To: design team
Subject: kick-off, 20 kg robot arm

We need a floor-mounted six-axis industrial robot arm for part handling and machine tending. It sells through integrators who fit out machining and assembly cells. They bolt it to a pedestal, hang a gripper on it and expect it to run two or three shifts. Plan for 1,200 a year. It is a mid-priced product: cost matters, but a stopped cell costs the customer more.

Targets:
- Payload 20 kg, with its centre 150 mm beyond the tool flange and 120 mm off the flange's axis. Reach 1813 mm from the vertical axis to the wrist centre.
- Main axes at least 150°/s, the next two 380°/s, the flange 550°/s.
- It must face every direction, with no dead sector. The wrist bends at least 115° each way.
- Repeatability ±0.05 mm.
- At most 280 kg, so that a common shop crane lifts it.

Interfaces:
- Pedestal top 500 x 420 mm, with four M20 bolts on a 320 mm square in its middle and two 16 mm pins, on the left and right sides of that square, 40 mm from two opposite corners. The foot must stay on it.
- Tool flange to ISO 9409-1-50-7-M6.
- Our present controller cabinet: 400 V servo drives, 24 V for brakes and electronics, one 16 B rectangular connector and M23 round connectors.
- The gripper's lines come in one corrugated hose, 54 mm outside, which the arm must carry to the flange.

The halls are dry, with dust and oil mist. Plant fitters must be able to set belts or chains, change oil and re-zero the axes with hand tools, with the arm on its pedestal.

We have machining centres, lathes, gear hobbing, hardening and round grinding (but no tooth grinding), welding, sheet metal and paint. Outside suppliers do castings, forgings, extrusions, plastic and rubber mouldings, circuit boards, motors and gear units.

## Design

**What the load asks of each axis**

I fix the lengths first. With the second axis 160 mm ahead of the first, a 780 mm link and a forearm of 860 mm set 150 mm above the elbow, the wrist centre reaches 160 + 780 + √(860² + 150²) = 1813 mm. The wrist centre lies 153 mm behind the flange face, so the load's centre is √(303² + 120²) = 326 mm from it.

With the arm level, the load alone puts 20 × 9.81 × (0.780 + 0.873 + 0.326) = 388 N m on A2 and 235 N m on A3. It puts 64 N m on A5 and 24 N m on A6. Adding the arm's own weight, I estimate 980, 360, 68, 70 and 26 N m for A2 to A6. A1 carries no weight in its direction of turn, but its bearing takes about 1,150 N m of tilt.

**Keeping the motors off the wrist**

The easy wrist has its motors beside the joints. Each weighs 1.9 kg. Moving two of them from 150 mm behind the elbow to the wrist adds 3.8 × 9.81 × 1.01 = 38 N m to A3, where I have only 45 N m in hand. So the A5 and A6 motors stand behind the elbow and drive through nested shafts. Two 60 mm motors side by side take 135 of the housing's 144 mm, so the A4 motor goes inside the housing, beside the shafts and behind a hatch.

A 28 mm hollow shaft drives A4, a 20 mm tube inside it drives A5, and a 9 mm rod inside that drives A6. The rod is 908 mm long and turns at 630/6 × 50 = 5,250 rpm. Carried at its ends alone it would whirl at about 4,100 rpm at best. Two more needle bearings cut the longest span to 290 mm and raise that to about 12,900 rpm. The price of nested shafts is that the forearm's centre is full, so the tool hose has to run outside.

Bevel gears turn both drives at the wrist. A6 goes on by two cross shafts, a belt between them and a second bevel pair to its own reducer behind the flange.

**Reducers and motors**

A 3.2 kW motor gives 10.5 N m. At 0.8 of that, a cycloidal unit of ratio 36.75 yields only 309 N m, far short of 980. A spur stage of 89 to 24 teeth ahead of it makes 136 in all and 1,140 N m. It also moves the motor 113 mm off the axis, which frees the centre of A1 for the cables. A motor on the axis would force them round the outside, through more than a full turn. A2 uses the same motor, wheel and reducer.

A3 needs no cable hole, so its motor sits on the axis of a solid unit of ratio 141: 0.8 × 3.6 × 141 = 406 N m. The wrist axes use strain wave units of ratio 80, 80 and 50. There the reducers set the limit, at 82, 82 and 33 N m, and not the motors.

The A1 unit's bearings are rated for 3,920 N m of tilt, against about 1,150 standing still. A2's peak brings 2,900, with the arm's thrust on top; that sum must still be made. For A4 I estimate 390 N m with acceleration. The reducer's crossed rollers share that with a ball bearing 95 mm behind them, as a couple of about 4 kN. At A5 the two bearings stand 140 mm apart, so 70 N m becomes 0.5 kN.

At A2's peak of 2,900 N m, twelve M12 screws on a 130 mm circle each hold 3.7 kN by friction. An M12 screw that clamps 40 kN holds about 6. Over a diagonal, the same moment pulls one pedestal bolt with 2,900 / (0.32 × √2) = 6.4 kN.

**A full turn, and a stop that allows it**

"No dead sector" means more than 360°, and a fixed stop can't give that. A lug under the column therefore pushes a steel slider along a slot in the base. The slider travels 25° each way before it meets rubber, so contact comes at about 187° and the working range is ±185°. The harness lies in a loop under the base's deck and rises through a 60 mm sleeve. About 1.3 m of it shares the twist, or some 140° per metre.

**Iron below the elbow, aluminium beyond**

Base, column and link arm are ductile iron. An aluminium link arm of equal stiffness would need its 8 mm walls to grow to about 19 mm and would save only a tenth of the weight. Beyond the elbow the housings are A356. The housing's 7 mm walls would weigh 2.6 times as much in iron, all of it hanging on A2 and A3.

At 1,200 a year these hollow bodies are sand cast with cores, then milled on their seats, with 3 mm of stock on iron and 2 mm on aluminium. Pressure die casting would need steel cores that can't be drawn from closed shapes. Weldments would put long seams round every bearing seat. The open covers do draw from a steel die, so they are gravity die cast.

The spur gears are 16MnCr5, hobbed, hardened and ground in the bore, but not on the flanks. Tooth force at A2's peak is 2,900 / 136 / 0.024 = 890 N on an 18 mm face, which is light: 890 / (18 × 2) × 4 = 100 N/mm² at the root, of some 400 allowed. Since we can't grind flanks, I leave 0.2 mm of backlash for growth in the quench.

Hose clamps, except the milled half at the flange, and wear rings are moulded in glass-filled polyamide. Motors, reducers, bevel gears, bearings, belts and oil seals are bought.

**Hose and cables**

The tool hose is gripped at the column and twice on the link arm. It slides in one guide on top of the arm housing, so the wrist draws on the bow behind the elbow. It ends in a clamp on a rod beside the flange. The cables of the A3 to A6 motors run in a separate conduit from column to arm. That conduit passes the link arm unclamped, so all of it between its two clamps takes the twist of A2 and A3.

**Assembly and service**

The column is fitted out on the bench, lowered onto the base and screwed from below. The link arm follows, screwed from inside its opening. The wrist is built first on its own. Forearm, A4 reducer and spindle are then threaded onto its shafts from behind, and the group slides into the arm housing. The finished arm is then screwed to the link arm. Where the spindle meets the arm housing and the forearm meets the wrist, short screws are driven from side pockets, because both ends of those joints are closed.

The rear motors sit on slides with 1.5 mm of travel each way, and their belts can be measured through a window under the hatch cover. Shims tension the A4 belt and an eccentric idler the wrist belt. A1 to A5 have gauge cartridges over a zero notch. A6 is set with a template, which isn't in the model yet.

**Check against the brief**

- Payload: met for the holding torques, on estimated masses. The tilting loads on the wrist's gear units are to be set against the makers' limits, then tested. Needed against rated is 980/1,140, 360/405, 68/82, 70/82 and 26/33 N m for A2 to A6.
- Reach: met, 1813 mm.
- Speed: met. The main axes run at 175 to 200°/s for 150 asked, A4 and A5 at 430 for 380, A6 at 630 for 550. The closest motors are A4's and, when A4 turns too, A5's, at 5,805 of 6,000 rpm. Lifting the stretched-out load at full speed takes 980 × 3.05 / 0.8 = 3.7 kW from A2's 3.2 kW motor, and A4 and A5 need up to 70 × 7.5 / 0.8 = 0.66 kW from 0.6 kW motors, so only in short moves.
- Every direction: met, 370°.
- Wrist bend: met on the bare arm, ±130°. With the hose fitted it is missed in one posture. Folding back beyond about 105° needs A6 turned aside first, or the rod strikes the arm. The rod must lean forward, by an angle still to be worked out, until it clears the arm at 115°; this costs the gripper room.
- Repeatability: to be tested. The spur backlash is 0.2 / 89 / 36.75 rad at A1, or 0.11 mm at full reach. A1 can hold ±0.05 mm only when it approaches from one side, which is how ISO 9283 measures repeatability.
- Mass: not shown. I expect about 250 of the 280 kg, but the castings' weights must still be summed from the model.
- Pedestal: met, the foot is 430.5 x 370 mm, with 22 mm bolt holes on the 320 mm square and 16 mm pin holes 40 mm from two corners. With the bolts centred, its rear edge has 4.5 mm to spare. The plugs reach out beyond the pedestal.
- Flange and connectors: met, with seven M6 on a 50 mm circle, one 16 B and three M23, though from 68 mm off the axis outward the hose's rod stands 0.7 mm in front of the flange face, and further out the hose's clamp and outlet stand up to 80 mm in front of it. Whether the cabinet can read the resolver board must be settled.
- Hose: partly missed. The arm carries it to the flange, but it starts at the column behind a 26 mm neck, and no way is laid out for the gripper's lines from the base up to there. They need a way up through A1, a larger opening in the column's wall, which the motor cables now fill, and a neck as wide as the hose; whether the 60 mm sleeve has room must be worked out.
- Dust, oil mist and running two or three shifts: to be tested. First the life of gear units, bearings and belts, and the motors' heating, must be worked out for a typical cycle.
- Service with hand tools: met by the layout for belts, oil and zeroing, except that A6's template must still be drawn. A4's gear unit holds its own oil, which couldn't be changed without plugs, so it is ordered with two ports in its outer ring, each closed by an M10 plug. With A4 at zero one lies beneath and drains the unit; turning A4 lifts the other to fill it.
- Cost: not costed; it must be before release.

Weak spots remain. The unground gears will be louder than ground ones. The conduit bends on only about two of its diameters. The overrun stops are the least proven. At 200°/s the stretched-out load alone brings 0.5 × 20 × (2.14 × 3.49)² = 560 J to a 100 cm³ buffer, so a full-speed hit may ruin it. The A1 buffers must grow until they stop the whole loaded arm from that speed; their volume has to be worked out, and may cost a longer slot in the base, as the oil drain beside its end leaves little room to deepen it. A5's overrun stop is metal on metal, and A4 and A6 have none. A5 needs a buffer, A4 and A6 a stop or a guarded limit, and the A2 and A3 buffers the same energy sum. All of these need trials on the first arm.

Not yet in the model that follows:
- Holding up release: the larger A1 buffers, the A5 buffer, the stops or limits of A4 and A6, A6's template, the way for the gripper's lines and the leaning rod.

design.py (build123d, millimetres) builds the pieces and their assembly, and ends with product, the parts list, where each made piece names the folder of its shop programs. Its other words: bodies: what moves as one, the first standing still; joins: how the copies of a body hold; joints: a tree, each at 0 in the pose drawn; after: joints that move first; couples: gears, screws, belts and cables; followers: pushed along until they touch; cables: drawn only; order: each copy with the way it comes from, and how far; show: about six seconds of the product at work; stands: false if it is held, hung or bolted down; mounted: what a wall, door or bench holds; pushed: stays until it is moved on; yearly: how many are made in a year; spec: the ratings, loads, sizes and flows of such a product; drives: what moves each axis; tools: tool points with their payload; tolerances: datums, sizes and fits that matter, by piece. Part 1 of 5:

FILE: design.py
"""Six-axis industrial robot, 20 kg payload and 1813 mm reach, with its tool hose package."""

import math
from bisect import bisect
from collections import defaultdict, namedtuple
from functools import cache
from itertools import accumulate

from build123d import *


# ---------------------------------------------------------------- Axes
A2_X, A2_Z = 160, 520
LINK_LENGTH = 780
ELBOW_RISE = 150
FOREARM_LENGTH = 860
FLANGE_X = 153
X, Y, Z = Vector(1, 0, 0), Vector(0, 1, 0), Vector(0, 0, 1)
SHOULDER = Vector(A2_X, 0, A2_Z)
ELBOW = SHOULDER + Z * LINK_LENGTH
ARM = ELBOW + Z * ELBOW_RISE  # origin of the arm's pieces: on A4, above A3
WRIST = ARM + X * FOREARM_LENGTH

# ---------------------------------------------------------------- Shop sizes
IRON_STOCK, LIGHT_STOCK = 3, 2  # machining allowance on iron and aluminium castings
DRAFT = 1.5
SLIP = 0.04  # play of a ground pilot (a milled one has twice as much), and of a keyed hub that is set with retaining compound
SNUG, CUP_PRESS = 0.01, 0.03  # interference of a ball bearing's seat (k5, N7) and of a drawn cup's
DOWEL_SLIP, DOWEL_POSITION = 5.03, 0.02  # a pair of dowels is pressed into one piece and slides into the other; the zone in which their holes lie
GASKET = 0.76
PITCH = {3: 0.5, 4: 0.7, 5: 0.8, 6: 1, 8: 1.25, 10: 1.5, 12: 1.75, 16: 1.5, 25: 1.5, 32: 1.5}
CLEAR = {3: 3.4, 4: 4.5, 5: 5.5, 6: 6.6, 8: 9, 10: 11, 12: 13.5}
HEAD = {3: 5.5, 4: 7, 5: 8.5, 6: 10, 8: 13, 10: 16, 12: 18}
SOCKET = {3: 2.5, 4: 3, 5: 4, 6: 5, 8: 6, 10: 8, 12: 10}
POINT = math.tan(math.radians(20))  # height of a 140 degree drill point for each mm of radius

# ---------------------------------------------------------------- Bought units
Motor = namedtuple("Motor", "side length pilot pcd screw flange shaft shaft_length key knob")
MAIN_MOTOR = Motor(115, 250, 110, 130, 8, 12, 24, 50, (8, 3, 40), 20)
ELBOW_MOTOR = Motor(100, 155, 95, 115, 8, 12, 19, 40, (6, 2.5, 28), 4)
WRIST_MOTOR = Motor(60, 150, 50, 70, 4, 8, 14, 46, (5, 2, 36), 2)
PILOT_SEAT, RING_RECESS, PINION_HOLE = 3.2, 2.1, 64  # on an oil room the motor's pilot, 3 high, squeezes an O-ring 68 x 3 to 2.3
SHAFT_COLLAR = 6  # the motor shafts' shoulder stands this far before the flange
SOCKET_RISE, SOCKET_THREAD, PLUG_LENGTH = 20, 17, 46

Cycloid = namedtuple("Cycloid", "od flange pcd screw screws pilot body height out out_pcd out_screw bore ratio")
MAIN_GEAR = Cycloid(244, 16, 226, 10, 16, 200, 204, 46, 172, 130, 12, 73, 36.75)
ELBOW_GEAR = Cycloid(190, 22, 175, 8, 16, 160, 158, 58, 130, 100, 10, 30, 141)
CYCLOID_PILOT, CARRIER_SCREWS, CARRIER_THREAD, CARRIER_RECESS = 22, 12, 22, 3
PORT_R, PORT_D = 74, 8  # oil port in the carrier of the A1 and A2 reducers

Wave = namedtuple("Wave", "od length pcd screw screws pilot pilot_length hub hub_pcd hub_screw cup ratio roller", defaults=(0,))
A4_GEAR = Wave(110, 30, 92, 5, 12, 70, 4, 72, 52, 6, 66, 80, 6)
A5_GEAR = Wave(93, 24, 82, 5, 8, 70, 6, 66, 48, 6, 64, 80, 4)
A6_GEAR = Wave(80, 36, 71, 4, 8, 56, 3, 58, 50, 4, 52, 50)  # its rollers are left undrawn
HUB_PROUD, HUB_SCREWS, HUB_THREAD = 2, 8, 10
A4_REGISTER, A4_SPIGOT = 80, 40  # on the output side of the A4 unit's ring and hub, 3 high
A4_PORTS, A4_PORT_THREAD = [(Z * 13 + way * (A4_GEAR.od / 2 - 0.6), way) for way in (X, Y)], 11  # oil ports between the ring's screws, in the unit's own axes

Bearing = namedtuple("Bearing", "bore od width")
CROSS_BEARING, TUBE_BEARING, NECK_BEARING = Bearing(12, 28, 8), Bearing(20, 32, 7), Bearing(20, 47, 14)
A4_BEARING, FORK_BEARING, NEEDLE = Bearing(28, 52, 12), Bearing(40, 52, 7), Bearing(9, 13, 8)
PINION_BEARING, SPINDLE_BEARING = Bearing(40, 62, 12), Bearing(80, 110, 16)
A1_SEAL, NECK_SEAL, CROSS_SEAL, ROD_SEAL = Bearing(70, 85, 8), Bearing(20, 47, 7), Bearing(15, 25, 4), Bearing(9, 13, 3)
SHAFT_SEALS = {MAIN_MOTOR: Bearing(30, 40, 4), ELBOW_MOTOR: Bearing(25, 35, 4)}  # in the pilots of the motors that close an oil room
WASHERS = {5: Bearing(5.3, 10, 1), 6: Bearing(6.4, 12, 1.6), 8: Bearing(8.4, 16, 1.6)}
SHIMS, SNAP_RING = Bearing(5.05, 10, 1.5), Bearing(58.5, 63.1, 1.5)
LOCK_WASHER, HOSE_JAWS = Bearing(5.3, 10, 0.6), Bearing(54, 61.8, 19.9)  # the toothed washer and the two ribbed jaws are each drawn as a plain ring
CIRCLIPS = {28: (29.4, 1.2, 4.8), 47: (49.5, 1.75, 6.4), 52: (55, 2, 6.7)}  # DIN 472: bore: groove, thickness, lug
Plug = namedtuple("Plug", "size pitch length head socket")
LARGE_PLUG, SMALL_PLUG = Plug(16, 1.5, 12, 21, 8), Plug(10, 1, 8, 14, 5)  # DIN 908
# A zero gauge's sprung pin has a stroke of 5.5; it rides on a face this far from the gauge's seat, and drops into that face's notch at the axis' zero
GAUGE_REACH, GAUGE_WALL = 15, 12

HOSE_D, CONDUIT_D, POWER_D, SIGNAL_D, LEAD_D = 54, 42.5, 8, 5.5, 4
HOSE_SQUEEZE = 0.6  # a shut clamp is this much narrower than the hose or conduit that it grips
# The tool hose is gripped at the hood and twice on the link arm; it slides in the guide on the arm, so that the wrist draws on the bow behind the elbow.
Clamp = namedtuple("Clamp", "bore width screws height rib ear")
HOSE_CLAMP, HOSE_GUIDE = Clamp(HOSE_D - HOSE_SQUEEZE, 32, 74, 53, 41, 20), Clamp(60, 34, 88, 53, 46, 20)
CONDUIT_CLAMP, END_CLAMP = Clamp(CONDUIT_D - HOSE_SQUEEZE, 26, 58, 45, 33, 0), Clamp(72, 38, 108, 0, 60, 15)

Miter = namedtuple("Miter", "module teeth face bore hub back key")
BIG_MITER = Miter(1.25, 32, 7, 20, 28, 36, (5, 1.1))
SMALL_MITER = Miter(1.25, 18, 4.5, 9, 16, 21, (3, 1.2))


# ---------------------------------------------------------------- Drawing aids
def frame(at, out, along=None):
    """A plane at a point, with z along out."""
    return Plane(origin=at, x_dir=along or (Y if abs(Vector(out).X) > 0.99 else X), z_dir=out)


def polar(r, degrees):
    return r * math.cos(math.radians(degrees)), r * math.sin(math.radians(degrees))


def circle_of(at, out, pcd, count, start=0):
    return [frame(at, out).from_local_coords(polar(pcd / 2, start + 360 * k / count)) for k in range(count)]


def pair(at, along, apart):
    return [at + along * (s * apart / 2) for s in (-1, 1)]


def corners(points):
    """Each corner of a closed outline as its points: one if sharp, two if chamfered (a negative third size), three if rounded."""
    out = []
    for k, (u, v, *size) in enumerate(points):
        here = Vector(u, v)
        if not size or not size[0]:
            out.append([here])
            continue
        a, b = ((Vector(*points[j % len(points)][:2]) - here).normalized() for j in (k - 1, k + 1))
        half, r = math.radians(a.get_angle(b)) / 2, size[0]
        run = -r if r < 0 else r / math.tan(half)
        middle = [here + (a + b).normalized() * (r / math.sin(half) - r)] if r > 0 else []
        out.append([here + a * run, *middle, here + b * run])
    return out


def sketch(points, plane=Plane.XY):
    """The face within an outline of corners (u, v), (u, v, radius) or (u, v, -chamfer)."""
    spots = [[plane.from_local_coords(p) for p in corner] for corner in corners(points)]
    edges = []
    for here, there in zip(spots, spots[1:] + spots[:1]):
        if len(here) > 1:
            edges.append(Edge.make_three_point_arc(*here) if len(here) == 3 else Edge.make_line(*here))
        if (there[0] - here[-1]).length > 1e-6:
            edges.append(Edge.make_line(here[-1], there[0]))
    return Face(Wire(edges))


def box_of(u0, u1, v0, v1, r=0):
    return [(u0, v0, r), (u1, v0, r), (u1, v1, r), (u0, v1, r)]


def round_of(u, v, r):
    return box_of(u - r, u + r, v - r, v + r, r)


def oval_of(u0, r0, u1, r1):
    """Two circles on the u axis and their tangents."""
    slope = math.asin((r0 - r1) / (u1 - u0))
    v0, v1 = r0 * math.tan(math.pi / 4 + slope / 2), r1 * math.tan(math.pi / 4 - slope / 2)
    return [(u0 - r0, -v0, r0), (u1 + r1, -v1, r1), (u1 + r1, v1, r1), (u0 - r0, v0, r0)]


def tangent(point, centre, r, side):
    """Where the tangent from a point meets a circle, as an angle at its centre."""
    du, dv = point[0] - centre[0], point[1] - centre[1]
    return math.degrees(math.atan2(dv, du) + side * math.acos(r / math.hypot(du, dv)))


def wrap(centre, r, a0, a1, pieces=3):
    """Corners that follow a circle anticlockwise from one angle to another."""
    step = (a1 - a0) % 360 / pieces
    far = r / math.cos(math.radians(step / 2))
    return [(centre[0] + (p := polar(far, a0 + step * (k + 0.5)))[0], centre[1] + p[1], r) for k in range(pieces)]


def sector(centre, r0, r1, a0, a1, corner=4.5):
    """Part of a ring, with rounded corners."""
    end = lambda r, a: (centre[0] + (p := polar(r / math.cos(math.radians(4)), a))[0], centre[1] + p[1], corner)
    arc = lambda r: wrap(centre, r, a0 + 4, a1 - 4, math.ceil((a1 - a0) / 90))
    return [end(r1, a0), *arc(r1), end(r1, a1), end(r0, a1), *arc(r0)[::-1], end(r0, a0)]


def turned(outline, at=(0, 0, 0), out=Z, seam=None):
    """An outline of (radius, height) revolved about out."""
    plane = frame(at, out, seam)
    return Solid.revolve(sketch(outline, Plane(plane.origin, plane.x_dir, -plane.y_dir)), 360, Axis(plane.origin, plane.z_dir))


def rod(d, z0, z1, at=(0, 0, 0), out=Z, bore=0):
    return turned(box_of(bore / 2, d / 2, z0, z1), at, out)


def prism(points, plane, z0, z1):
    return Solid.extrude(sketch(points, plane.offset(z0)), plane.z_dir * (z1 - z0))


def inset(points, by):
    """An anticlockwise outline moved inward, with its radii."""
    out = []
    for k, (u, v, *r) in enumerate(points):
        here = Vector(u, v)
        a, b = (here - Vector(*points[k - 1][:2])).normalized(), (Vector(*points[(k + 1) % len(points)][:2]) - here).normalized()
        there = here + Z.cross(a + b) * (by / (1 + a.dot(b)))
        out.append((there.X, there.Y, r[0] - math.copysign(1, a.cross(b).Z) * by if r and r[0] else 0))
    return out


def drafted(points, plane, *heights, edge=0, draft=DRAFT):
    """An outline drawn with draft from a parting plane to one height, or to one on each side; edge rounds the ends."""
    slope = math.tan(math.radians(draft))
    levels = sorted({0, *heights})
    solid = Solid.make_loft([sketch(inset(points, abs(h) * slope), plane.offset(h)).outer_wire() for h in levels], ruled=True)
    ends = [e for e in solid.edges() if any(all(abs(plane.to_local_coords(e @ t).Z - h) < 1e-4 for t in (0, 0.5, 1)) for h in heights)]
    return solid.fillet(edge, ends) if edge else solid


def blended(body, branch, radius):
    """Two solids as one, with a fillet along their seam."""
    both = body + branch
    return both.solid().fillet(radius, new_edges(body, branch, combined=both))


def superellipse(x, high, wide, power, lean):
    """A section across X, twice as high and wide as given; power 2 is an ellipse. Both sides lean in from y = 0 for draft."""
    edges = []
    for side in (1, -1):
        turns = [k * math.pi / 400 for k in range(401)]
        rise = [math.sin(t) ** (2 / power) if 0 < k < 400 else 0 for k, t in enumerate(turns)]
        fine = [Vector(x, side * wide * r, (high - lean * r) * math.copysign(abs(math.cos(t)) ** (2 / power), math.cos(t))) for t, r in zip(turns, rise)]
        run = [0, *accumulate((b - a).length for a, b in zip(fine, fine[1:]))]
        spots = [(bisect(run, s := run[-1] * k / 12) - 1, s) for k in range(1, 12)]
        points = [fine[0], *(fine[i] + (fine[i + 1] - fine[i]) * ((s - run[i]) / (run[i + 1] - run[i])) for i, s in spots), fine[-1]]
        ways = [Vector(0, way * side * wide, -lean).normalized() * (run[-1] / 12) for way in (1, -1)]
        edges.append(Edge.make_spline(points, ways, parameters=list(range(13)), scale=False))
    return Wire(edges)


def flank(module, teeth, backlash, steps=3):
    """One side of an involute tooth from root to tip, as (radius, angle from the tooth's middle)."""
    pitch = module * teeth / 2
    base, root, tip = pitch * math.cos(math.radians(20)), pitch - 1.25 * module, pitch + module
    involute = lambda r: math.tan(a := math.acos(min(base / r, 1))) - a
    half = lambda r: math.degrees((math.pi * module / 2 - backlash) / (2 * pitch) + involute(pitch) - involute(r))
    foot = max(base, pitch - 0.95 * module)
    return [(root, half(foot) + math.degrees(0.16 * module / root)), *((r, half(r)) for r in (foot + (tip - foot) * k / (steps - 1) for k in range(steps)))]


def gear_face(module, teeth, backlash):
    """A spur gear's section, with a tooth on +x."""
    side, edges = flank(module, teeth, backlash), []
    for k in range(teeth):
        a, step = 360 * k / teeth, 360 / teeth
        up, down = ([Vector(*polar(r, a + way * h)) for r, h in side] for way in (-1, 1))
        edges += [Edge.make_line(*up[:2]), Edge.make_three_point_arc(*up[1:]), Edge.make_line(up[3], down[3]), Edge.make_three_point_arc(*down[:0:-1]),
                  Edge.make_line(down[1], down[0]), Edge.make_line(down[0], polar(side[0][0], a + step - side[0][1]))]
    return Face(Wire(edges))


def keyway(bore, key, z0, z1):
    """The slot in a hub, toward +x, for a key (width, height above the shaft)."""
    return prism(box_of(0, bore / 2 + key[1] + 0.2, -key[0] / 2, key[0] / 2), Plane.XY, z0, z1)


def shaft_key(d, key, z0, z1):
    """The key that a bought unit's shaft comes with."""
    return prism(box_of(-key[0] / 2, key[0] / 2, z0, z1, key[0] / 2), Plane.YZ, d / 4, d / 2 + key[1])


# ---------------------------------------------------------------- Machined features; at lies on the finished face, out points away from the metal
Seat = namedtuple("Seat", "at out d depth cored lead above", defaults=(0, 0, 0, IRON_STOCK + 1))  # round face or bore; with a lead-in it is a fit
Pocket = namedtuple("Pocket", "at out along length width r depth above", defaults=(0, IRON_STOCK + 1))
Spigot = namedtuple("Spigot", "at out d height outer topped", defaults=(True,))
Groove = namedtuple("Groove", "at out d width bore")
Holes = namedtuple("Holes", "spots out d depth thread reamed sink above", defaults=(0, False, None, 0))
Spot = namedtuple("Spot", "at out d above")  # spot face
Notch = namedtuple("Notch", "at out along length")  # 90 degrees, 1 deep


def tapped(spots, out, size, depth, pitch=None):
    pitch = pitch or PITCH[size]
    return Holes(spots, out, round(size - pitch + 0.01, 1), depth + 3 * pitch, (size, depth, pitch))


def cleared(spots, out, size, depth, sunk=0, above=0):
    """Clearance holes, counterbored or spot-faced if sunk."""
    return Holes(spots, out, CLEAR[size], depth + 0.5, sink=(HEAD[size] + 1, sunk) if sunk else None, above=above)


def reamed(spots, out, d, depth):
    return Holes(spots, out, d, depth, reamed=True)


def clip_groove(at, out, bore):
    """A DIN 472 groove whose inner flank lies at the bearing's face."""
    return Groove(at, out, CIRCLIPS[bore][0], CIRCLIPS[bore][1] + 0.1, bore)


def gauge_seat(axis, at, out, above):
    return {f"{axis} gauge seat": Spot(at, out, 16, above), f"{axis} gauge thread": tapped([at], out, 8, GAUGE_WALL + 3.5)}


def plug_seat(name, at, out, plug, depth, above=4):
    return {f"{name} face": Spot(at, out, plug.head + 4, above), f"{name} thread": tapped([at], out, plug.size, depth, plug.pitch)}


def cutters(cut):
    """The room that a feature takes."""
    if isinstance(cut, Seat):
        r = cut.d / 2
        mouth = [(r, -cut.lead), (r + cut.lead, 0), (r + cut.lead, 0.01), (0, 0.01)] if cut.lead else [(r, cut.above), (0, cut.above)]
        return [turned([(0, -cut.depth), (r, -cut.depth), *mouth], cut.at, cut.out)]
    if isinstance(cut, Pocket):
        return [prism(box_of(-cut.length / 2, cut.length / 2, -cut.width / 2, cut.width / 2, cut.r), frame(cut.at, cut.out, cut.along), -cut.depth, cut.above)]
    if isinstance(cut, Spigot):
        r, top = cut.d / 2, cut.height + IRON_STOCK + 1
        crown = [(0, top), (0, cut.height), (r, cut.height, -0.5)] if cut.topped else [(r, top)]
        return [turned([(r, 0), (cut.outer / 2, 0), (cut.outer / 2, top), *crown], cut.at, cut.out)]
    if isinstance(cut, Groove):
        return [rod(cut.d, 0, cut.width, cut.at, cut.out)]
    if isinstance(cut, Spot):
        return [rod(cut.d, 0, cut.above, cut.at, cut.out)]
    if isinstance(cut, Notch):
        return [prism([(-1, 0), (0.5, -1.5), (0.5, 1.5)], frame(cut.at, cut.along, cut.out), -cut.length / 2, cut.length / 2)]
    r, top = cut.d / 2, cut.above + 0.01
    if cut.thread:
        mouth = [(r, -cut.thread[1]), (cut.thread[0] / 2, -cut.thread[1]), (cut.thread[0] / 2, top)]
    elif cut.sink:
        mouth = [(r, -cut.sink[1]), (cut.sink[0] / 2, -cut.sink[1]), (cut.sink[0] / 2, top)]
    else:
        mouth = [(r, top)]
    floor = [(0, -cut.depth - 1 - (r - 0.1) * POINT), (r - 0.1, -cut.depth - 1), (r - 0.1, -cut.depth)] if cut.reamed else [(0, -cut.depth - r * POINT)]
    return [turned([*floor, (r, -cut.depth), *mouth, (0, top)], spot, cut.out) for spot in cut.spots]


def machine(cuts):
    """Takes a list of features out of the piece being built."""
    for cut in cuts.values():
        add(cutters(cut), mode=Mode.SUBTRACT)


def heads(holes, place):
    """The places of the screws in a set of holes, in a piece that lies at place."""
    return [place * frame(spot - holes.out * (holes.sink[1] if holes.sink else 0), holes.out).location for spot in holes.spots]


# ---------------------------------------------------------------- Base
FOOT_FRONT, FOOT_REAR, FOOT_HALF, FOOT_THICK = 185, -245.5, 185, 20
ANCHOR, LOCATOR_X, JACK_X = 160, 120, -210
DRUM_R, DRUM_TOP, BASE_WALL = 183, 272, 9
BOX_FACE, BOX_HALF, BOX_TOP = -214, 118, 252
LEDGE_Z, WELL_R, DECK_UNDER = 255, 128, 192
A1_FACE = 258  # where the reducer's case meets the column
A1_OUT = A1_FACE - MAIN_GEAR.height
SLEEVE_D, SLEEVE_BORE, SLEEVE_FLANGE, SLEEVE_LIP, SLEEVE_TOP = A1_SEAL.bore, 60, 94, 5, 324
# The A1 stop: a lug of the column pushes a slider along a slot, and at 187 degrees onto one of two rubber buffers of 100 cm3; spans in degrees to each side
STOP_R, STOP_WIDTH, STOP_FLOOR, STOP_TOP, STOP_SPAN, STOP_TRAVEL, BUFFER_SPAN = 154, 24, 225, 270.5, 10, 25, 26
SLOT_SPAN = STOP_SPAN + STOP_TRAVEL + 2 * BUFFER_SPAN
STOP_SLOT = sector((0, 0), STOP_R - STOP_WIDTH / 2 - 0.3, STOP_R + STOP_WIDTH / 2 + 0.3, 180 - SLOT_SPAN, 180 + SLOT_SPAN, 8)
GAUGE, GAUGE_SCREWS, GAUGE_PINS = Vector(175, 24, 232), (-9, 9), (0, 18)
GAUGE_WIDTH, GAUGE_HEAD = 22, Vector(41, 53, 11)
A1_PORT, A1_DRAIN = Vector(0, PORT_R, A1_OUT), Vector(0, 178, 201)
Stud = namedtuple("Stud", "at out toward")  # an earth screw, and the way that its lead leaves
BASE_EARTH, LUG_REACH, LUG_THICK = Stud(Vector(-42, 0, DECK_UNDER), -Z, -Y), 18, 1
BOX_EARTHS = {8: Vector(-200, 20, BOX_TOP - 1), 6: Vector(-200, -20, BOX_TOP - 1)}  # for the user's bonding leads
HARNESS_PAD, WELL_FLOOR = Vector(-105, 0, DECK_UNDER + 3), A1_OUT - 4  # the harness is clamped under the deck
LID_SCREWS = [Vector(BOX_FACE, y, z) for y in (-106, 106) for z in (20, 128, 236)]

BASE_CUTS = {
    "Underside": Pocket(Vector((FOOT_FRONT + FOOT_REAR) / 2, 0, 0), -Z, X, 470, 410, 25),
    "Anchor holes": Holes([Vector(x, y, 0) for x in (-ANCHOR, ANCHOR) for y in (-ANCHOR, ANCHOR)], -Z, 22, FOOT_THICK + 1),
    "Locating holes": reamed([Vector(s * LOCATOR_X, s * ANCHOR, 0) for s in (-1, 1)], -Z, 16, FOOT_THICK + 1),
    "Jack threads": tapped([Vector(JACK_X, s * ANCHOR, 0) for s in (-1, 1)], -Z, 12, FOOT_THICK + 4),
    "Screw seat": Seat(Z * DECK_UNDER, -Z, 162, cored=54),
    "Earth thread": tapped([BASE_EARTH.at], -Z, 5, 9),
    "Carrier face": Seat(Z * (A1_OUT + CARRIER_RECESS), Z, 200, cored=54),
    "Carrier pilot": Seat(Z * (A1_OUT + CARRIER_RECESS), Z, MAIN_GEAR.out, CARRIER_RECESS, 54, 0.5),
    "Sleeve seat": Seat(Z * A1_OUT, Z, SLEEVE_FLANGE, SLEEVE_LIP, 54, 0.5),
    "Cable hole": Seat(Z * (A1_OUT - SLEEVE_LIP), Z, SLEEVE_BORE, 20, 54, above=1),
    "Carrier holes": cleared(circle_of(Z * A1_OUT, Z, MAIN_GEAR.out_pcd, CARRIER_SCREWS, 15), Z, MAIN_GEAR.out_screw, A1_OUT - DECK_UNDER),
    "Harness threads": tapped([Vector(HARNESS_PAD.X, s * CONDUIT_CLAMP.screws / 2, WELL_FLOOR) for s in (-1, 1)], Z, 6, 15),
    "Oil port": Holes([A1_PORT], Z, PORT_D, A1_OUT - A1_DRAIN.Z),
    "Oil passage": Holes([A1_DRAIN], Y, 11, A1_DRAIN.Y - PORT_R + PORT_D / 2),
    **plug_seat("Drain", A1_DRAIN, Y, LARGE_PLUG, 15),
    **{f"Bonding seat M{size}": Spot(spot, Z, 18, 4) for size, spot in BOX_EARTHS.items()},
    **{f"Bonding thread M{size}": tapped([spot], Z, size, 15) for size, spot in BOX_EARTHS.items()},
    "Lid face": Pocket(Vector(BOX_FACE, 0, 126), -X, Z, 290, 2 * BOX_HALF + 6, 8, above=8),
    "Lid threads": tapped(LID_SCREWS, -X, 6, 12),
    "Gauge seat": Pocket(GAUGE + Z * 9, X, Z, 66, 30, 8, above=8),
    "Gauge threads": tapped([GAUGE + Z * z for z in GAUGE_SCREWS], X, 6, 12),
    "Gauge pin holes": reamed([GAUGE + Z * z for z in GAUGE_PINS], X, 5, 9),
}


@cache
def base_skin():
    floor, notch, face = Plane.XY.offset(-IRON_STOCK), BOX_HALF + 4, BOX_FACE - IRON_STOCK
    foot = [(FOOT_FRONT, -FOOT_HALF, 30), (FOOT_FRONT, FOOT_HALF, 30), (FOOT_REAR, FOOT_HALF, 30), (FOOT_REAR, notch, 8), (face + 6, notch, 4),
            (face + 6, -notch, 4), (FOOT_REAR, -notch, 8), (FOOT_REAR, -FOOT_HALF, 30)]
    pad = A1_OUT + CARRIER_RECESS + IRON_STOCK
    with BuildPart() as skin:
        drum = turned([(0, 0), (DRUM_R + 0.4, 0), (DRUM_R - 4.6, DRUM_TOP, 2), (170, DRUM_TOP, 2), (169.5, LEDGE_Z, 3), (WELL_R, LEDGE_Z, 3),
                       (WELL_R - 2, WELL_FLOOR, 6), (97, WELL_FLOOR, 3), (95, pad, 2), (0, pad)])
        add(blended(drum, drafted(box_of(face - 3, -100, -BOX_HALF - 2, BOX_HALF + 2, 10), floor, BOX_TOP + IRON_STOCK, draft=1, edge=4) - rod(340, 0, DRUM_TOP), 8))
        add(drafted(foot, floor, FOOT_THICK + IRON_STOCK, edge=2, draft=1))
        add(drafted(box_of(-11, 11, 90, WELL_R + 8, 3), Plane.XY.offset(WELL_FLOOR - 2), 7, draft=5))  # over the oil passage
        add(drafted(inset(STOP_SLOT, IRON_STOCK - 0.5), Plane.XY.offset(LEDGE_Z + 1), STOP_FLOOR + IRON_STOCK - LEDGE_Z - 1), mode=Mode.SUBTRACT)
    return skin.part


@cache
def base_room():
    inner, under = DRUM_R - BASE_WALL, DECK_UNDER - IRON_STOCK
    with BuildPart() as room:
        add(turned([(0, -IRON_STOCK), (inner - 14, -IRON_STOCK), (inner - 14, FOOT_THICK - 4, 3), (inner, FOOT_THICK + 2, 5), (inner - 4, LEDGE_Z - 20, 6),
                    (WELL_R + 9, LEDGE_Z - 20, 6), (WELL_R + 7, HARNESS_PAD.Z, 12), (82, HARNESS_PAD.Z, 3), (78, under, 3), (27, under), (27, A1_OUT + 6), (0, A1_OUT + 6)]))
        window = [(-106, 34, 4), (-96, 30, 4), (-96, 14, 8), (96, 14, 8), (96, 30, 4), (106, 34, 4), (106, 114, 4), (96, 118, 4), (96, 138, 4), (106, 142, 4), (106, 222, 4),
                  (96, 226, 4), (96, 239, 8), (-96, 239, 8), (-96, 226, 4), (-106, 222, 4), (-106, 142, 4), (-96, 138, 4), (-96, 118, 4), (-106, 114, 4)]
        add(prism(window, Plane.YZ, BOX_FACE - 7, -100) - rod(2 * inner + 14, 0, DRUM_TOP))
        add(prism(box_of(-85, 85, 30, 170, 25), Plane.YZ, -200, -120))
        add(prism(sector((0, 0), WELL_R, inner + 2, 176 - SLOT_SPAN, 184 + SLOT_SPAN), Plane.XY, STOP_FLOOR - 10, LEDGE_Z), mode=Mode.SUBTRACT)
        add(prism([(70, under), (150, under), (158, under - 3), (DRUM_R, under - 3), (DRUM_R, A1_DRAIN.Z + 15), (70, A1_DRAIN.Z + 15)], Plane.YZ, -14, 14), mode=Mode.SUBTRACT)  # rib round the oil passage
        add(prism(box_of(GAUGE.Y - 12, GAUGE.Y + 12, GAUGE.Z - 19, LEDGE_Z, 6), Plane.YZ, GAUGE.X - 21, DRUM_R), mode=Mode.SUBTRACT)
    return room.part


@cache
def make_base():
    with BuildPart() as base:
        add(base_skin())
        add(base_room(), mode=Mode.SUBTRACT)
        machine(BASE_CUTS)
        add(prism(STOP_SLOT, Plane.XY, STOP_FLOOR, LEDGE_Z + 5), mode=Mode.SUBTRACT)
    return base.part


# ---------------------------------------------------------------- Column
RIM_R, RIM_UNDER, RIM_TOP, DECK_R, DECK_TOP = 186, 275, 292, 112, 378
SHOULDER_R, A2_FACE, SHOULDER_BACK = 133, -42, 50
MODULE, WHEEL_TEETH, PINION_TEETH, WHEEL_WIDTH, WHEEL_SET = 2, 89, 24, 18, 34  # A1 and A2 spur stage, WHEEL_SET behind the case's face
MOTOR_OFFSET = MODULE * (WHEEL_TEETH + PINION_TEETH) / 2
A1_MOTOR_ANGLE, A2_MOTOR_ANGLE = 135, 203
A1_MOTOR = Vector(*polar(MOTOR_OFFSET, A1_MOTOR_ANGLE), 405)
A2_MOTOR = frame(SHOULDER + Y * 56, -Y).from_local_coords(polar(MOTOR_OFFSET, A2_MOTOR_ANGLE))
ROOF_Z, PINION_BEARING_Z, TOWER_R = 314, 318, 40
SEAT_TOP = Vector(A1_MOTOR.X, A1_MOTOR.Y, PINION_BEARING_Z + PINION_BEARING.width + 4)
HOOD_FACE = -118
HOOD_SCREWS = [Vector(HOOD_FACE, -67, 312), Vector(HOOD_FACE, 47, 372)]
SIDE_PAD = Vector(5, -160, 300)
WINDOW, WINDOW_SIZE, WINDOW_THICK = Vector(HOOD_FACE, -7, 348.5), (80, 46, 8), 6  # a rubber insert here grips the harness
HOOD_EARTH, COLUMN_EARTH = Stud(Vector(HOOD_FACE, -10, 314), -X, Y), Stud(Vector(44, -140, 302), Z, X)
# The A2 and A3 stops: a rubber saddle lies round the axis on a blade of the casting, and a striker of the link arm meets one of its ends
Stop = namedtuple("Stop", "inner outer middle span blade face height")
A2_STOP, A3_STOP, STOP_WEB = Stop(124, 152, 240, 45, 36, -81, 35), Stop(101, 133, 18.5, 16, 24, -96, 27), 4
A2_STRIKER_Y, A3_STRIKER_Y = -48, -74
A1_NOTCH = GAUGE + Vector(GAUGE_HEAD.X - GAUGE_REACH, 0, GAUGE_HEAD.Y)
A2_GAUGE = SHOULDER + Vector(0, A2_STRIKER_Y + GAUGE_REACH, 146)
A2_FILLER, A2_DRAIN = Vector(212, 6, 656), Vector(A2_X + 20, A2_MOTOR.Y, 416)
A1_FILLER, A1_BREATHER = (Vector(A1_MOTOR.X, 124, z) for z in (343, 370))  # the filler's edge sets the oil level


def stop_screw(stop, centre):
    return frame(centre + Y * stop.face, -Y).from_local_coords(polar((stop.inner + stop.outer) / 2, stop.middle))


def stop_blade(stop, centre, r0, r1, back, stock):
    """It is drawn from the parting face; the buffer's slot fits it at the buffer's foot."""
    half = stop.blade / 2 + (-stop.face - stop.height) * math.tan(math.radians(DRAFT)) - 0.2
    return drafted(box_of(r0, r1, -half, half, 3), frame(centre, -Y, X.rotate(Axis.Y, -stop.middle)), stock - stop.face, *[-back] * bool(back))


def window_outline(u=0, v=0):
    wide, high, r = WINDOW_SIZE
    return box_of(u - wide / 2, u + wide / 2, v - high / 2, v + high / 2, r)


def motor_holes(at, out, motor):
    return circle_of(at, out, motor.pcd, 4, 45)


def case_holes(at, out, gear):
    return circle_of(at, out, gear.pcd, gear.screws, 180 / gear.screws)


def sealed_pilot(axis, at, out, motor, cored):
    return {f"{axis} motor pilot": Seat(at, out, motor.pilot, PILOT_SEAT, cored, 0.5), f"{axis} O-ring recess": Seat(at - out * PILOT_SEAT, out, 75, RING_RECESS, cored, above=0.5)}


COLUMN_CUTS = {
    "A1 face": Seat(Z * A1_FACE, -Z, 290, cored=194),
    "A1 pilot": Seat(Z * A1_FACE, -Z, MAIN_GEAR.pilot, CYCLOID_PILOT + 2, 194, 1),
    "A1 case threads": tapped(case_holes(Z * A1_FACE, -Z, MAIN_GEAR), -Z, MAIN_GEAR.screw, 20),
    "Seal face": Seat(Z * ROOF_Z, -Z, 110, cored=74),
    "Seal seat": Seat(Z * ROOF_Z, -Z, A1_SEAL.od, A1_SEAL.width, 74, 0.5),
    "A2 face": Seat(SHOULDER + Y * A2_FACE, -Y, 254, cored=194),
    "A2 pilot": Seat(SHOULDER + Y * A2_FACE, -Y, MAIN_GEAR.pilot, CYCLOID_PILOT + 2, 194, 1),
    "A2 case threads": tapped(case_holes(SHOULDER + Y * A2_FACE, -Y, MAIN_GEAR), -Y, MAIN_GEAR.screw, 20),
    "A2 stop face": Seat(stop_screw(A2_STOP, SHOULDER), -Y, 60),
    "A2 stop thread": tapped([stop_screw(A2_STOP, SHOULDER)], -Y, 6, 13),
    **gauge_seat("A2", A2_GAUGE, Y, 1 - A2_GAUGE.Y),
    "A2 motor face": Pocket(A2_MOTOR, Y, X, 128, 128, 8),
    **sealed_pilot("A2", A2_MOTOR, Y, MAIN_MOTOR, PINION_HOLE),
    "A2 motor threads": tapped(motor_holes(A2_MOTOR, Y, MAIN_MOTOR), Y, MAIN_MOTOR.screw, 15),
    "A2 drain face": Seat(A2_DRAIN, Y, 36),
    "A2 drain thread": tapped([A2_DRAIN], Y, 16, 21),
    "A1 filler face": Pocket((A1_FILLER + A1_BREATHER) / 2, Y, Z, 60, 36, 8),
    "A1 filler and breather threads": tapped([A1_FILLER, A1_BREATHER], Y, LARGE_PLUG.size, 17),
    "A1 motor face": Pocket(A1_MOTOR + Vector(-4, -8, 0), Z, X, 132, 148, 8),
    **sealed_pilot("A1", A1_MOTOR, Z, MAIN_MOTOR, 0),
    "A1 pinion hole": Seat(A1_MOTOR - Z * (PILOT_SEAT + RING_RECESS), Z, PINION_HOLE, 13, above=0.5),
    "A1 bearing mouth": Seat(SEAT_TOP, Z, PINION_HOLE, cored=56, above=6),
    "A1 bearing seat": Seat(SEAT_TOP, Z, PINION_BEARING.od + SNUG, PINION_BEARING.width + 7, 56, 0.5),
    "A1 motor threads": tapped(motor_holes(A1_MOTOR, Z, MAIN_MOTOR), Z, MAIN_MOTOR.screw, 19),
    "A2 filler face": Seat(A2_FILLER, Z, 44),
    "A2 filler thread": tapped([A2_FILLER], Z, 16, 35),
    "Clamp seat": Pocket(SIDE_PAD, Z, Y, 80, 34, 8),
    "Clamp threads": tapped(pair(SIDE_PAD, Y, CONDUIT_CLAMP.screws), Z, 6, 13),
    "Strap seat": Seat(COLUMN_EARTH.at, Z, 42),
    "Strap thread": tapped([COLUMN_EARTH.at], Z, 5, 9),
    "Hood face": Pocket(Vector(HOOD_FACE, -10, 343), -X, Y, 140, 92, 8),
    "Hood threads": tapped(HOOD_SCREWS, -X, 5, 10),
    "Earth thread": tapped([HOOD_EARTH.at], -X, 5, 9),
    "Insert seat": Pocket(WINDOW, -X, Y, *WINDOW_SIZE, WINDOW_THICK, 1),
    "Zero face": Pocket(Vector(A1_NOTCH.X, 12, A1_NOTCH.Z), X, Y, 44, 28, 8),
    "Zero notch": Notch(A1_NOTCH, X, Z, 26),
    "Load threads, near": tapped(pair(Vector(0, -RIM_R - 2, 286), X, 114), -Y, 8, 20),
    "Load threads, far": tapped(pair(Vector(0, RIM_R + 2, 286), X, 114), Y, 8, 20),
}


@cache
def column_skin():
    side, centre, heel = Plane.XZ, (A2_X, A2_Z), (-44, RIM_TOP + 8)
    near, far = -A2_FACE + IRON_STOCK, -SHOULDER_BACK
    with BuildPart() as skin:
        deck = turned([(0, A1_FACE - IRON_STOCK), (SHOULDER_R, A1_FACE - IRON_STOCK), (SHOULDER_R, RIM_UNDER - 4, 3), (RIM_R, RIM_UNDER + 1, 2), (RIM_R, RIM_TOP - 1, 3),
                       (DECK_R + 2, RIM_TOP + 5, 10), (DECK_R, DECK_TOP, 10), (0, DECK_TOP + 6)], seam=Y)
        chin = (176, 352)
        outline = [heel, (chin[0], RIM_TOP - 8), (*chin, 40), *wrap(centre, SHOULDER_R, tangent(chin, centre, SHOULDER_R, 1), tangent(heel, centre, SHOULDER_R, -1))]
        add(blended(deck, drafted([(heel[0], RIM_TOP - 8), *outline[1:], heel], side, near, far, edge=5), 8))
        for way in (1, -1):  # pockets that leave a web under the shoulder
            add(drafted(box_of(DECK_R + 6, 162, RIM_TOP + 9, 368, 12), side.offset(way * 52), -way * 44, edge=5, draft=3), mode=Mode.SUBTRACT)
        add(drafted(box_of(-72, 72, RIM_UNDER - 0.5, SIDE_PAD.Z + 6, 7), side, RIM_R + 2, -RIM_R - 2, edge=2, draft=1) - rod(2 * DECK_R, 0, DECK_TOP))
        add(drafted(box_of(150, RIM_R + 3, RIM_UNDER, RIM_TOP + 3, 4), side, 62, -62, edge=2))
        add(drafted(box_of(RIM_R - 6, A1_NOTCH.X + IRON_STOCK, RIM_UNDER, RIM_TOP + 3, 4), side, 6, -A1_NOTCH.Y - 6))
        add(drafted(box_of(-180, -150, RIM_UNDER, RIM_TOP + 3, 4), side, 88, -88, edge=1))
        add(drafted(box_of(STOP_R - STOP_WIDTH / 2 + 1, STOP_R + STOP_WIDTH / 2 - 1, LEDGE_Z + 4, RIM_UNDER + 4, 3), side, 20, -20))  # the A1 stop's lug
        add(drafted(box_of(HOOD_FACE - IRON_STOCK - 1, -60, RIM_TOP - 8, DECK_TOP + 10, 8), side, 76, -A1_MOTOR.Y, edge=3, draft=1))
        add(turned([(0, RIM_TOP - 8), (TOWER_R, RIM_TOP - 8), (TOWER_R, 395), (0, 395)], (A1_MOTOR.X, A1_MOTOR.Y, 0), seam=X))
        add(drafted(box_of(A1_MOTOR.X - 62, A1_MOTOR.X + 62, 389, A1_MOTOR.Z + IRON_STOCK + 1, 4), side, 4, -A1_MOTOR.Y - 60, edge=1.5, draft=1))
        add(drafted(box_of(HOOD_FACE - 3.5, A1_MOTOR.X + TOWER_R + 1.6, DECK_TOP - 20, 394, 2), side, -A1_MOTOR.Y + 1, draft=1))
        add(drafted(box_of(-60, 10, DECK_TOP - 10, 400, 4), side, -SHOULDER_BACK + 2))
        add(drafted(box_of(SIDE_PAD.X - 20, SIDE_PAD.X + 20, RIM_UNDER - 0.5, SIDE_PAD.Z + 6, 4), side, RIM_R + 12, edge=2, draft=1) - rod(2 * DECK_R + 20, 0, DECK_TOP))
        add(drafted(box_of(A1_FILLER.X - 17, A1_FILLER.X + 17, A1_FILLER.Z - 17, A1_BREATHER.Z + 17, 17), side, -A1_FILLER.Y - IRON_STOCK))
        add(drafted(box_of(A2_MOTOR.X - 61, A2_MOTOR.X + 61, A2_MOTOR.Z - 61, A2_MOTOR.Z + 61, 10), side, 4, -A2_MOTOR.Y - IRON_STOCK, edge=2))
        add(drafted(round_of(A2_DRAIN.X, A2_DRAIN.Z, 17), side, -A2_DRAIN.Y - IRON_STOCK))
        add(drafted([(A2_FILLER.X - 22, 625), (A2_FILLER.X + 42, 600), (A2_FILLER.X + 42, 626, 8), (A2_FILLER.X + 18, 640, 6), (A2_FILLER.X + 17, A2_FILLER.Z + 2, 3),
                     (A2_FILLER.X - 19, A2_FILLER.Z + 2, 3)], side, 10, -22, edge=2))
        add(drafted(sector(centre, A2_STOP.outer + 0.5, A2_STOP.outer + 15, A2_STOP.middle - 42, A2_STOP.middle + 40), side, -A2_STOP.face - 1, edge=2))  # a shelf backs the buffer
        add(stop_blade(A2_STOP, SHOULDER, A2_STOP.inner + 3, A2_STOP.outer + 8, 0, IRON_STOCK))
        add(drafted(box_of(A2_X - 13, A2_X + 13, A2_Z + SHOULDER_R - 14, A2_GAUGE.Z + 13, 12), side, GAUGE_WALL - A2_GAUGE.Y))
    return skin.part


@cache
def column_rooms():
    """The A1 gear room with the dry cable room above it, and the A2 gear room."""
    tower = (A1_MOTOR.X, A1_MOTOR.Y, 0)
    with BuildPart() as lower:
        add(turned([(0, ROOF_Z + 13), (DECK_R - 9, ROOF_Z + 13, 6), (DECK_R - 9, DECK_TOP - 8, 6), (0, DECK_TOP - 4)]))
        add(rod(2 * TOWER_R, 0, 400, tower), mode=Mode.SUBTRACT)
        add(prism(inset(window_outline(WINDOW.Y, WINDOW.Z), IRON_STOCK), Plane.YZ, HOOD_FACE - 6, -60))
        add(turned([(0, A1_FACE - IRON_STOCK), (97, A1_FACE - IRON_STOCK), (97, ROOF_Z + 2, 5), (54, ROOF_Z + 2, 2), (52, ROOF_Z - 2, 2), (37, ROOF_Z - 2), (37, ROOF_Z + 16), (0, ROOF_Z + 16)]))
        add(turned([(0, A1_FACE + 29), (32.5, A1_FACE + 29, 3), (32.5, ROOF_Z - 1), (28, ROOF_Z + 2), (28, SEAT_TOP.Z - 2), (32.5, SEAT_TOP.Z + 5.5), (32.5, 391, 3), (0, 391)], tower))
    heel, centre = (0, DECK_TOP + 22), (A2_X, A2_Z)
    with BuildPart() as upper:
        outline = [(*heel, 8), *wrap(centre, SHOULDER_R - 11, tangent(heel, centre, SHOULDER_R - 11, 1), tangent(heel, centre, SHOULDER_R - 11, -1))]
        add(drafted(outline, Plane.XZ, -A2_FACE - 29, 10 - SHOULDER_BACK, edge=5))
        for spot in motor_holes(A2_MOTOR, Y, MAIN_MOTOR):
            add(turned([(0, -22), (11, -22, 4), (13, 0), (0, 0)], spot, Y), mode=Mode.SUBTRACT)
        add(rod(194, A2_FACE - IRON_STOCK, 0, SHOULDER, Y))
        add(rod(PINION_HOLE, -30, IRON_STOCK, A2_MOTOR, Y))
    return lower.part, upper.part


@cache
def make_column():
    with BuildPart() as column:
        add(column_skin())
        add(column_rooms(), mode=Mode.SUBTRACT)
        machine(COLUMN_CUTS)
    return column.part


# ---------------------------------------------------------------- Link arm, about A2
A2_OUT = A2_FACE - MAIN_GEAR.height
A3_FACE = -32
A3_OUT = A3_FACE - ELBOW_GEAR.height
LINK_FOOT_R, LINK_HEAD_R, LINK_WAIST_R, LINK_WALL = 93, 80, 3000, 8
LINK_FLANGE = 20
# Height above A2, inner and outer face of the bow
LINK_BOW = [(-110, -91, -122), (-10, -93, -168), (90, -99, -203), (190, -112, -224), (290, -126, -238), (390, -137, -247), (490, -139, -247),
            (590, -129, -233), (690, -109, -204), (790, -95, -162), (890, -91, -112)]
LOWER_OPENING, UPPER_OPENING = (0, 81, 92, 40), (LINK_LENGTH - 52, 46, LINK_LENGTH, 68)
HOSE_PADS = [Vector(0, -229, z) for z in (168, 629)]
A2_STRIKER = Vector(0, A2_STRIKER_Y, (A2_STOP.inner + A2_STOP.outer) / 2)
A3_STRIKER = Vector(0, A3_STRIKER_Y, LINK_LENGTH - (A3_STOP.inner + A3_STOP.outer) / 2)
LINK_EARTH = Stud(Vector(0, A2_OUT - LINK_FLANGE, MAIN_GEAR.out_pcd / 2), -Y, -Z)
LINK_TOP = Z * LINK_LENGTH

LINK_CUTS = {
    "A2 face": Seat(Y * (A2_OUT + CARRIER_RECESS), Y, 2 * LINK_FOOT_R + 4),
    "A2 pilot": Seat(Y * (A2_OUT + CARRIER_RECESS), Y, MAIN_GEAR.out, CARRIER_RECESS, 0, 0.5),
    "A2 carrier holes": cleared(circle_of(Y * A2_OUT, Y, MAIN_GEAR.out_pcd, CARRIER_SCREWS, 15), Y, MAIN_GEAR.out_screw, LINK_FLANGE),
    "A3 face": Seat(LINK_TOP + Y * (A3_OUT + CARRIER_RECESS), Y, 2 * LINK_HEAD_R),
    "A3 pilot": Seat(LINK_TOP + Y * (A3_OUT + CARRIER_RECESS), Y, ELBOW_GEAR.out, CARRIER_RECESS, 0, 0.5),
    "A3 carrier holes": cleared(circle_of(LINK_TOP + Y * A3_OUT, Y, ELBOW_GEAR.out_pcd, CARRIER_SCREWS, 15), Y, ELBOW_GEAR.out_screw, LINK_FLANGE),
    "A2 striker face": Seat(A2_STRIKER, Y, 48, above=6),
    "A3 striker face": Seat(A3_STRIKER, Y, 48),
    "A2 zero notch": Notch(A2_STRIKER, Y, Z, 38),
    "A3 zero notch": Notch(A3_STRIKER, Y, Z, 38),
    "A2 screw seat": Seat(Y * (A2_OUT - LINK_FLANGE), -Y, 154, cored=100),
    "A3 screw seat": Seat(LINK_TOP + Y * (A3_OUT - LINK_FLANGE), -Y, 122, cored=74),
    "Earth thread": tapped([LINK_EARTH.at], -Y, 5, 9),
    "Lower clamp seat": Pocket(HOSE_PADS[0], -Y, X, 110, 56, 8, above=5),
    "Upper clamp seat": Pocket(HOSE_PADS[1], -Y, X, 110, 56, 8, above=5),
    "Clamp threads": tapped([p for pad in HOSE_PADS for p in pair(pad, X, HOSE_CLAMP.screws)], -Y, 6, 24),
}


def link_solid(wall):
    """The outline seen along A2, cut to the crowned bow."""
    a, b = LINK_WAIST_R + LINK_FOOT_R, LINK_WAIST_R + LINK_HEAD_R
    z = (a * a - b * b + LINK_LENGTH**2) / (2 * LINK_LENGTH)
    waist = Vector(math.sqrt(a * a - z * z), 0, z)
    low, high = waist.normalized() * (LINK_FOOT_R - wall), LINK_TOP + (waist - LINK_TOP).normalized() * (LINK_HEAD_R - wall)
    middle, flip = waist - X * (LINK_WAIST_R + wall), lambda p: Vector(-p.X, 0, p.Z)
    arcs = [(low, middle, high), (high, LINK_TOP + Z * (LINK_HEAD_R - wall), flip(high)), (flip(high), flip(middle), flip(low)), (flip(low), Z * (wall - LINK_FOOT_R), low)]
    outline = Solid.extrude(Face(Wire([Edge.make_three_point_arc(*arc) for arc in arcs])), Y * -300)
    sections = []
    for z, inner, outer in LINK_BOW:
        y0, y1 = inner - wall, min(outer + wall, inner - wall - 24)
        edges = [Edge.make_three_point_arc((-100, y - drop, z), (0, y, z), (100, y - drop, z)) for y, drop in ((y0, 7), (y1, -11))]
        sections.append(Wire([*edges, *(Edge.make_line(edges[0] @ t, edges[1] @ t) for t in (0, 1))]))
    solid = (outline & Solid.make_loft(sections)).solid()
    rims = [e for face in solid.faces().filter_by(GeomType.CYLINDER, reverse=True) for e in face.edges()]
    return solid.fillet(5, rims)

@cache
def link_skin():
    with BuildPart() as skin:
        add(link_solid(0))
        for at, r, face in ((Vector(), LINK_FOOT_R - 2, A2_OUT), (LINK_TOP, LINK_HEAD_R - 6, A3_OUT)):
            add(turned([(0, face - 18), (r, face - 18), (r, face + CARRIER_RECESS + IRON_STOCK, 2), (0, face + CARRIER_RECESS + IRON_STOCK)], at, Y))
        low, high, end = A2_STOP.inner + 1, A2_STOP.outer - 1, A2_STRIKER_Y + IRON_STOCK
        add(drafted([(-112, 80), (A2_OUT + 1, 80), (A2_OUT + 1, 106, 6), (-71, low, 4), (end, low), (end, high), (A2_OUT, high, 10), (-112, high + 16)], Plane.YZ, -18, 18))
        low, high = LINK_LENGTH - A3_STOP.outer, LINK_LENGTH - A3_STOP.inner
        add(drafted(box_of(-112, A3_STRIKER_Y + IRON_STOCK, low, high, 2), Plane.YZ, -12, 12))
        add(drafted(box_of(-126, A3_STOP.face - STOP_WEB - 3, low - 8, high + 22, 4), Plane.YZ, -26, 26, edge=2))
        for pad in HOSE_PADS:
            add(drafted(box_of(pad.Y - IRON_STOCK - 0.5, pad.Y + 22, pad.Z - 20, pad.Z + 20, 4), Plane.YZ, -47, 47, edge=2))
    return skin.part


def link_opening(oval, y0, y1):
    return prism(oval_of(*oval), frame((0, 0, 0), Y, Z), y1, y0)


@cache
def link_room():
    with BuildPart() as room:
        add(link_solid(LINK_WALL))
        for at, r, face in ((Vector(), 120, A2_OUT), (LINK_TOP, 95, A3_OUT)):
            add(rod(2 * r, face - LINK_FLANGE - 2, 0, at, Y), mode=Mode.SUBTRACT)
        add(link_opening(LOWER_OPENING, A2_OUT - LINK_FLANGE - 2, -260) - rod(400, -140, 0, (0, 0, 260), Y))
        add(link_opening(UPPER_OPENING, A3_OUT - LINK_FLANGE - 2, -260) - rod(400, -140, 0, (0, 0, LINK_LENGTH - 268), Y))
        for at, r, face in ((Vector(), 50, A2_OUT), (LINK_TOP, 37, A3_OUT)):
            add(turned([(0, face - 10), (r - 4, face - 10, 4), (r, face - LINK_FLANGE - 3), (0, face - LINK_FLANGE - 3)], at, Y))
        for y, z0, z1 in ((-124, 84, 176), (-136, LINK_LENGTH - 146, LINK_LENGTH - 84)):  # ribs behind the strikers
            add(prism(box_of(y, -90, z0, z1, 10), Plane.YZ, -12, 12), mode=Mode.SUBTRACT)
    return room.part


@cache
def make_link_arm():
    with BuildPart() as link:
        add(link_skin())
        add(link_room(), mode=Mode.SUBTRACT)
        machine(LINK_CUTS)
    return link.part


# ---------------------------------------------------------------- Arm housing, about the point of A4 above A3
ARM_REAR, ARM_FRONT, ARM_R, ARM_WALL = -64, 308, 62, 7
# Place along the arm, half height, half width, fullness and lean of the section
ARM_ROWS = [(ARM_REAR - LIGHT_STOCK, 44, 72, 3.6, 2), (10, 50, 72, 3.2, 2), (85, 56, 70, 2.7, 1.6), (160, 60, 66, 2.3, 1), (235, ARM_R, ARM_R + 0.5, 2, 0.2), (ARM_FRONT + LIGHT_STOCK, ARM_R, ARM_R, 2, 0)]
ELBOW_R, A3_MOTOR_FACE = 97, 55
A3 = -Z * ELBOW_RISE
PLATE_THICK = 10
PULLEY_TEETH, A4_TEETH, BELT_PITCH, BELT_WIDTH, BELT_BACK = 21, 27, 5, 9, 1.6  # HTD 5M
REAR_CENTRES, WRIST_CENTRES, A4_CENTRES = 37.5, 79, 45
BULKHEAD, TUBE_SEAT = -22, -18.5  # rear face of the bulkhead and of its bearing
A4_MOTOR = Vector(170, A4_CENTRES, 0)
# The A4 motor's bracket stands in a slot across the hatch; the shims under its ears tension the belt
BRACKET_THICK, BRACKET_EAR, BRACKET_SCREWS, BRACKET_BOSS = 15, (16, 30, 45), 77, 21
BRACKET_LEDGE = A4_MOTOR + Vector(BRACKET_THICK / 2, BRACKET_EAR[0] - SHIMS.width, 0)
HATCH, HATCH_LENGTH, HATCH_HEIGHT = Vector(118, 77, 0), 204, 64
BELT_WINDOW = box_of(-58, -28, -22, 22, 5)  # the rear belts are seen and measured through it
HATCH_OUTLINE = [(-63, -36, 8), (10, -47, 200), (165, -56, 200), (235, -56, 12), (235, 56, 12), (165, 56, 200), (10, 47, 200), (-63, 36, 8)]
HATCH_SCREWS = [Vector(x, HATCH.Y, s * z) for x, z in ((-44, 30), (26, 40), (120, 43), (222, 44)) for s in (-1, 1)]
SLIDE_SCREWS, SLIDE_TRAVEL, SLIDE_GAP = 71, 1.5, 4  # each rear motor stands on a slide, which moves so far each way to tension its belt
PLATE_SCREWS = [p for y in (-REAR_CENTRES, REAR_CENTRES) for p in pair(Vector(ARM_REAR, y, 0), Z, SLIDE_SCREWS)]
GUIDE_PAD, LOAD_PAD, CONDUIT_PAD = Vector(190, 0, 70), Vector(12, 20, 68), Vector(205, -62, -52)
SHIELD_D, SHIELD_REAR, SHIELD_HUB, SHIELD_THICK = 88, 5, 63, 18
JOINT_FLANGE = 10
A3_PLUGS = [A3 + Vector(x, A3_MOTOR_FACE, z) for x, z in ((0, 68), (-68, 0))]
A3_GAUGE = A3 + Vector(0, A3_STRIKER_Y + GAUGE_REACH, -116)
DIAGONALS = [Vector(0, *polar(1, a)) for a in (45, 135, 225, 315)]


def pocket_screws(x, r, spread):
    """Three screws in each of the four pockets of a tube joint."""
    return [Vector(x, *polar(r, a + s * spread)) for a in (45, 135, 225, 315) for s in (-1, 0, 1)]


def screw_pockets(x, length, floor, width, r):
    return {f"Screw pocket {k + 1}": Pocket(X * (x - JOINT_FLANGE - length / 2) + way * floor, way, X, length, width, 4.5, above=r - floor + 1) for k, way in enumerate(DIAGONALS)}


ARM_JOINT, ARM_PIN = pocket_screws(ARM_FRONT, 54, 15), Vector(ARM_FRONT, 0, 54)
